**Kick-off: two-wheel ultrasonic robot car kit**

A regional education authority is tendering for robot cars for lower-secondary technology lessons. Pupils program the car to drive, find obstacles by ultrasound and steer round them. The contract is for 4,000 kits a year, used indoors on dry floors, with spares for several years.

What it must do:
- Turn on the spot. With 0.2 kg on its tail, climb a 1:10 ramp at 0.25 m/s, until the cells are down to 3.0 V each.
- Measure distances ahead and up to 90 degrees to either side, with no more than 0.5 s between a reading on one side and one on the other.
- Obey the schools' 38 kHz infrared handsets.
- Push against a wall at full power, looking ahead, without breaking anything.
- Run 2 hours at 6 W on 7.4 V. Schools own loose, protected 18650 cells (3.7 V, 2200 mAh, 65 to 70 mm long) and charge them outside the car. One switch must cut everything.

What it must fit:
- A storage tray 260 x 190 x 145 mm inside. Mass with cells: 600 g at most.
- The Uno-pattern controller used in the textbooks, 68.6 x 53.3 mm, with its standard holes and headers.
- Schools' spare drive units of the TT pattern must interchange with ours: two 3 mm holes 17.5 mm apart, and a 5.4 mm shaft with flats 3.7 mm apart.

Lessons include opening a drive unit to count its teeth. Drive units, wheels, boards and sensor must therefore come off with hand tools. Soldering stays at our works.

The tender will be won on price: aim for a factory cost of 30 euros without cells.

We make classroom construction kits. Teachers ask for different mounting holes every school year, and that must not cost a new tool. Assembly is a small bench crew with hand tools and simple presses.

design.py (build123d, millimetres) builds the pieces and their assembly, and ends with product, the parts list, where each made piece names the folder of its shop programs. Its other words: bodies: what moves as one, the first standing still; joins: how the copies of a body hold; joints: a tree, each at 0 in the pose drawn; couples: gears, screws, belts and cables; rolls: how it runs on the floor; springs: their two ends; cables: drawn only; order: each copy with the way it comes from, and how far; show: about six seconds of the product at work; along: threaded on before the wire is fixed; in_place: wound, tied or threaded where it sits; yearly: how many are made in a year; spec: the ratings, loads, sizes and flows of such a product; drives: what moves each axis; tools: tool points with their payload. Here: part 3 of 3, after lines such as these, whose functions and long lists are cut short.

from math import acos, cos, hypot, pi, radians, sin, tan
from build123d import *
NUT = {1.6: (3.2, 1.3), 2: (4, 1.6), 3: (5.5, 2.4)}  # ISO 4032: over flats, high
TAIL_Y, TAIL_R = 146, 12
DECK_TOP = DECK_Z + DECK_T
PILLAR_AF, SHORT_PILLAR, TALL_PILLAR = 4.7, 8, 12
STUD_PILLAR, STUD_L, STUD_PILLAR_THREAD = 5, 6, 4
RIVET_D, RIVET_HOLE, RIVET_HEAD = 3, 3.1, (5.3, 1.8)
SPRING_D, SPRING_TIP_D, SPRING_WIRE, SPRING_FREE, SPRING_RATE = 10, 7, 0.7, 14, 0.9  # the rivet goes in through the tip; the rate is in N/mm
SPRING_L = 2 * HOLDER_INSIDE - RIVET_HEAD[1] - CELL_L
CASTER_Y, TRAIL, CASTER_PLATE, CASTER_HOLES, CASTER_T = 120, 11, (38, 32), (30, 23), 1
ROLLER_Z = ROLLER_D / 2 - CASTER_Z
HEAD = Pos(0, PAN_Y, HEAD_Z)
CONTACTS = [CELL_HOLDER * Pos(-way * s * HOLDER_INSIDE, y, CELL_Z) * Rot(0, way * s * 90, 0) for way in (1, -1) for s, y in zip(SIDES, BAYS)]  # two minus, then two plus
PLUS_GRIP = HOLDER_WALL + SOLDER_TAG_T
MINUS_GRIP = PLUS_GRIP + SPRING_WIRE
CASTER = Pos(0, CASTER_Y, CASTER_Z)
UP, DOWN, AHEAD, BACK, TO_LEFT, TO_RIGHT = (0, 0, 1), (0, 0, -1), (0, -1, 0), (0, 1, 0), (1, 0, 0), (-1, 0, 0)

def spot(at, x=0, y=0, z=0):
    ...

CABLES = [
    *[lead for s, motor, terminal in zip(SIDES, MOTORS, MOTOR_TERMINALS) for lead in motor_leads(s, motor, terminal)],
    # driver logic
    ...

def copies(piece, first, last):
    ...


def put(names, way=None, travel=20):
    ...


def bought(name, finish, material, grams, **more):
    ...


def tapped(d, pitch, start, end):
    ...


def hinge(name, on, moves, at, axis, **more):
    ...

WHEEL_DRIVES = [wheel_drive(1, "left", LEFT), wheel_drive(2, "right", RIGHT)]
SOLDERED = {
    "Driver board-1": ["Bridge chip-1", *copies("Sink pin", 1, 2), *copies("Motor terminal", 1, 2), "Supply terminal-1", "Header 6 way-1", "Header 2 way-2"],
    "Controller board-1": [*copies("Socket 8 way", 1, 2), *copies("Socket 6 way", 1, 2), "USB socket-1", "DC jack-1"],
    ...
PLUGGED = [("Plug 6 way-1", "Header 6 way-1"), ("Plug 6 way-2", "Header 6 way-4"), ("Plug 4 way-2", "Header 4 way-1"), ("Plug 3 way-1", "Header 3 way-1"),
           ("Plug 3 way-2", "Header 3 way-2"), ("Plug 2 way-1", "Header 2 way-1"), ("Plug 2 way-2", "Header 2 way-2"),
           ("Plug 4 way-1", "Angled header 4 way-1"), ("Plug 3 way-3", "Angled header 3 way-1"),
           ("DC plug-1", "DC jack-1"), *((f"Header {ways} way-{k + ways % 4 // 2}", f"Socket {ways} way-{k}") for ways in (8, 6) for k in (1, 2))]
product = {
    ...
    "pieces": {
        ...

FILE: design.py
        "Supply terminal": bought("screw terminal block KF301 3 way 5 mm 10 A", "#1f74d8 plastic", "PA6", 2.1),
        "USB socket": bought("USB type B socket, right angle", "nickel", "brass", 3.5),
        "DC jack": bought("DC-005 barrel jack 5.5 x 2.1 for boards, three blades, 2.5 A", "black plastic", "PBT-GF30", 1.3),
        "DC plug": bought("DC barrel plug 5.5 x 2.1 with moulded grip, 2 A", "black plastic", "PVC", 4),
        **{f"Header {n} way": bought(f"pin header 1 x {n}, 2.54 mm", "black plastic", "brass", 0.06 * n) for n in (2, 3, 4, 6, 8)},
        **{f"Angled header {n} way": bought(f"right-angle pin header 1 x {n}, 2.54 mm", "tin", "brass", 0.08 * n) for n in (3, 4)},
        **{f"Socket {n} way": bought(f"socket strip 1 x {n}, 2.54 mm", "black plastic", "PBT-GF30", 0.08 * n) for n in (6, 8)},
        **{f"Plug {n} way": bought(f"jumper socket plug 1 x {n}, 2.54 mm, crimped", "black plastic", "PA6", 0.15 * n) for n in (2, 3, 4, 6)},
        "Cell": bought("lithium-ion cell 18650, 3.7 V 2200 mAh, with protection circuit and PTC thermistor", "#2a2c33 plastic", "steel", 45),
        "Fuse": bought("resettable PTC strap fuse, holds 2.6 A, trips at 5.2 A, 15 V", "nickel", "brass", 0.3),
        "Switch": {"bought": "SWITCH rocker"},
        "Contact rivet": {"bought": f"RIVET {RIVET_D}x{PLUS_GRIP:g}", "finish": "nickel", "material": "brass"},
        "Spring rivet": {"bought": f"RIVET {RIVET_D}x{MINUS_GRIP:g}", "finish": "nickel", "material": "brass"},
        "Contact spring": bought(f"conical battery spring with rivet eye, wire {SPRING_WIRE}, {SPRING_D} across, free length {SPRING_FREE}, {SPRING_RATE} N/mm", "nickel", "spring steel", 0.3),
        "Solder tag": bought("solder tag for M3, tinned brass 0.3", "tin", "brass", 0.1),
        "Cable tie": bought("cable tie 2.5 x 100, nylon", "black plastic", "PA6", 0.1, flexible=True),
        "Gear pin": {"bought": "ISO2338 2x18"},
        "Core pin": bought("hardened steel pin 2 x 22, one end knurled to 2.15", "steel", "steel", 0.5),
        "Short pillar": bought("hexagon brass pillar M3 x 8, tapped through", "brass", "brass", 0.8, threads=[tapped(3, 0.5, (0, 0, 0), (0, 0, SHORT_PILLAR))]),
        "Tall pillar": bought("hexagon brass pillar M3 x 12, tapped through", "brass", "brass", 1.2, threads=[tapped(3, 0.5, (0, 0, 0), (0, 0, TALL_PILLAR))]),
        "Stud pillar": bought("hexagon brass pillar M3 x 5 with a stud of 6", "brass", "brass", 0.9, threads=[
            tapped(3, 0.5, (0, 0, STUD_PILLAR), (0, 0, STUD_PILLAR - STUD_PILLAR_THREAD)), {**tapped(3, 0.5, (0, 0, 0), (0, 0, -STUD_L)), "male": True}]),
        "Standoff": bought("nylon spacer 3.2 x 1.8 x 2.5", "black plastic", "PA6", 0.02),
        "Case screw": {"bought": "TAPPING 1.7x12", "finish": "blackened steel"},
        "Horn screw": {"bought": "TAPPING 2x7"},
        "Wheel screw": {"bought": "TAPPING 2x7"},
        # M3x30 and M3x8, which the motors shake, are bought with a nylon locking patch that is not drawn
        **{f"Screw {size}": {"bought": f"ISO7045 {size}"} for size in ("M1.6x8", "M2x5", "M2x8", "M2x12", "M3x5", "M3x6", "M3x8", "M3x10", "M3x30")},
        **{f"Nut M{d}": {"bought": f"ISO4032 M{d}"} for d in NUT},
    },
    "bodies": {
        "chassis": ["Deck-1"],
        **WHEEL_DRIVES[0]["bodies"], **WHEEL_DRIVES[1]["bodies"],
        "head": ["Servo output-1", "Servo horn-1", "Screw M2x5-1", "Sensor bracket-1", *copies("Horn screw", 1, 2), "Ranging board-1", *SOLDERED["Ranging board-1"],
                 *copies("Transducer mesh", 1, 2), "Plug 4 way-1", *copies("Standoff", 1, 4), *copies("Screw M1.6x8", 1, 4), *copies("Nut M1.6", 1, 4)],
        "caster fork": ["Caster fork-1"],
        "caster roller": ["Caster roller-1"],
    },
    "joins": [
        *WHEEL_DRIVES[0]["joins"], *WHEEL_DRIVES[1]["joins"],
        *[[part, board, "solder"] for board, parts in SOLDERED.items() for part in parts],
        *[[plug, socket, "press"] for plug, socket in PLUGGED],  # sprung contacts grip the pins, and a hand pulls them apart
        *[[pin, "Heat sink-1", "press"] for pin in copies("Sink pin", 1, 2)],  # on knurls, which are drawn plain
        ["Servo horn-1", "Servo output-1", "press"],  # the spline drives the horn, and its screw keeps it on
        ["Switch-1", "Deck-1", "snap"],  # by the switch's own sprung barbs, which are not drawn
        *[[cell, "Cell holder-1", "snap"] for cell in copies("Cell", 1, 2)],
        *[[rivet, tag, "stake"] for rivet, tag in zip(("Contact rivet-1", "Spring rivet-2", "Contact rivet-2", "Spring rivet-1"), copies("Solder tag", 1, 4))],
        *[["Fuse-1", tag, "solder"] for tag in copies("Solder tag", 3, 4)],
        *[[tie, "Deck-1", "tie"] for tie in copies("Cable tie", 1, 2)],
    ],
    "joints": [
        *WHEEL_DRIVES[0]["joints"], *WHEEL_DRIVES[1]["joints"],
        hinge("head pan", "chassis", "head", spot(HEAD), UP, range=[-90, 90]),
        hinge("caster swivel", "chassis", "caster fork", spot(CASTER), UP),
        hinge("caster roll", "caster fork", "caster roller", spot(CASTER, 0, TRAIL, ROLLER_Z), TO_LEFT),
    ],
    "couples": WHEEL_DRIVES[0]["couples"] + WHEEL_DRIVES[1]["couples"],
    # A wheel's torques and free speed are those behind the 48 to 1 train, at the 6 V that the bridge leaves of the supply
    "drives": [WHEEL_DRIVES[0]["drive"], WHEEL_DRIVES[1]["drive"],
               {"joint": "head pan", "by": ["Servo case-1", "Servo output-1"], "rated": 0.06, "peak": 0.18, "speed": 600, "brake": False}],
    "tools": [{"on": "Deck-1", "at": [0, TAIL_Y, DECK_TOP], "payload_kg": 0.2}],
    "rolls": {"along": list(AHEAD), "wheels": [["left wheel", "Tyre-1"], ["right wheel", "Tyre-2"], ["caster roll", "Caster roller-1"]]},
    "springs": [{"copy": f"Contact spring-{k + 1}", "from": ["chassis", list(spot(at))], "to": ["chassis", list(spot(at, z=SPRING_L))]} for k, at in enumerate(CONTACTS[:2])],
    # Rails
    #   7.4 V, 3.6 A for seconds: two 18650 cells, through the strap fuse and the rocker switch (6 A), which is the stop and cuts every drive; 0.33 mm2 pair to the driver's supply terminal
    #   7.4 V, 0.15 A: from the switch through the barrel plug to the controller, and back to a way of its own in that terminal
    #   5 V, 1.1 A peak: the driver's AP63205 step-down converter (2 A, from 5.5 V up), for the L298N's logic and, by the grey and black pair, for all three-pin channels of the shield (servo, receiver and spares)
    #   5 V, 0.1 A: the controller's AMS1117, for the ATmega328P and the range finder
    #   Nothing on the car charges the cells: they come out for that, and a diode behind the jack keeps the USB socket from feeding them
    # Loads and signals
    #   left and right motor, 1.2 A stalled each: L298N bridges A and B (2 A), each through a resettable fuse that a stall trips; red and black leads through the deck
    #   their six-wire ribbon: left speed on D6 and direction on D7 and D8, right speed on D5 and direction on D9 and D10; both speeds are PWM from Timer0
    #   pan servo with its potentiometer, 1 A stalled: D3, three-core lead through the deck's slot
    #   range finder: A0 trigger, A1 echo, four jumpers over the pan axis
    #   infrared receiver: D12, three jumpers
    "cables": CABLES,
    # The battery leads and the fuse are soldered to their tags before these are riveted to the holder, so that no heat reaches the plastic
    # Other wires are soldered to the motors and the switch and clamped in the terminals as each is fitted; the order lists pieces only
    "order": [
        put("Deck-1"), *WHEEL_DRIVES[0]["steps"], *WHEEL_DRIVES[1]["steps"],
        put(copies("Tall pillar", 1, 4) + copies("Short pillar", 1, 4) + copies("Stud pillar", 1, 4), UP), put(copies("Screw M3x6", 1, 8), DOWN), put(copies("Nut M3", 7, 10), DOWN, 10),
        {"group": "caster", "steps": [put(["Caster plate-1", "Caster fork-1", "Caster roller-1"]), put(copies("Short pillar", 5, 8), UP), put(copies("Screw M3x5", 1, 4), DOWN, 10)]},
        put("@caster", DOWN), put(copies("Screw M3x6", 9, 12), UP),
        {"group": "servo", "steps": [put("Servo plate-1"), put(["Servo case-1", "Servo output-1"], UP), put(["Screw M2x12-1", "Screw M2x8-1"], DOWN), put(copies("Nut M2", 1, 2), UP, 10)]},
        put("@servo", UP), put(copies("Screw M3x10", 1, 2), UP), put(copies("Nut M3", 5, 6), DOWN, 10),
        {"group": "bridge", "steps": [put("Heat sink-1"), put(copies("Sink pin", 1, 2), DOWN, 10), put("Bridge chip-1", BACK, 10), put("Screw M3x5-5", BACK, 10)]},
        {"group": "driver", "steps": [put("Driver board-1"), put("@bridge", UP), put(SOLDERED["Driver board-1"][3:], UP)]},
        put("@driver", UP), put(copies("Screw M3x6", 13, 16), UP),
        {"group": "link", "steps": [put(copies("Solder tag", 3, 4)), put("Fuse-1", TO_RIGHT, 10)]},
        {"group": "holder", "steps": [put("Cell holder-1"), put("@link", TO_RIGHT, 10), put(copies("Solder tag", 1, 2), TO_LEFT, 10),
                                      put("Contact spring-1", TO_LEFT, 10), put("Contact spring-2", TO_RIGHT, 10),
                                      put(["Spring rivet-1", "Contact rivet-2"], TO_LEFT, 15), put(["Spring rivet-2", "Contact rivet-1"], TO_RIGHT, 15)]},
        put("@holder", UP), put(copies("Screw M3x5", 6, 9), UP, 25), put("Switch-1", UP), {"put": copies("Cable tie", 1, 2), "in_place": "tied"},
        {"group": "controller", "steps": [put("Controller board-1"), put(SOLDERED["Controller board-1"], UP)]},
        put("@controller", UP), put(copies("Screw M3x6", 17, 20), UP),
        {"group": "shield", "steps": [put("Shield board-1"), put(SOLDERED["Shield board-1"][:4], DOWN), put(SOLDERED["Shield board-1"][4:], UP)]},
        put("@shield", UP),
        {"group": "receiver", "steps": [put("Receiver board-1"), put(["Receiver shield-1", "Receiver lens-1"], UP), put("Angled header 3 way-1", UP)]},
        put(copies("Spacer", 1, 2), UP), put("@receiver", UP), put(copies("Screw M2x12", 2, 3), UP), put(copies("Nut M2", 3, 4), DOWN, 6),
        {"group": "ranger", "steps": [put("Ranging board-1"), put("Angled header 4 way-1", BACK), put("Crystal-1", AHEAD),
                                      put(["Transducer can-1", "Transducer mesh-1"], AHEAD), put(["Transducer can-2", "Transducer mesh-2"], AHEAD), put("Plug 4 way-1", DOWN)]},
        {"group": "sensor head", "steps": [put("Servo horn-1"), put("Sensor bracket-1", UP), put(copies("Horn screw", 1, 2), UP),
                                           put(copies("Standoff", 1, 4), AHEAD), put("@ranger", AHEAD), put(copies("Screw M1.6x8", 1, 4), AHEAD), put(copies("Nut M1.6", 1, 4), BACK, 6)]},
        put("@sensor head", UP), put("Screw M2x5-1", UP, 45),
        put([plug for plug, _ in PLUGGED[:7]], UP), put("Plug 3 way-3", BACK, 8), put("DC plug-1", TO_LEFT),
        *WHEEL_DRIVES[0]["last"], *WHEEL_DRIVES[1]["last"], put(copies("Cell", 1, 2), UP, 25),
    ],
    "show": [
        {"move": {"roll": 200}, "seconds": 1.4},
        {"move": {"head pan": 80}, "seconds": 0.6}, {"move": {"head pan": -80}, "seconds": 1}, {"move": {"head pan": 0}, "seconds": 0.6},
        {"move": {"roll": 80, "caster swivel": 180}, "seconds": 1.2}, {"move": {"roll": 260, "caster swivel": 0, "head pan": 30}, "seconds": 1.4},
    ],
    "spec": {"grams": 500,
             "volts": 7.4, "watts": 6, "run_hours": 2},
}
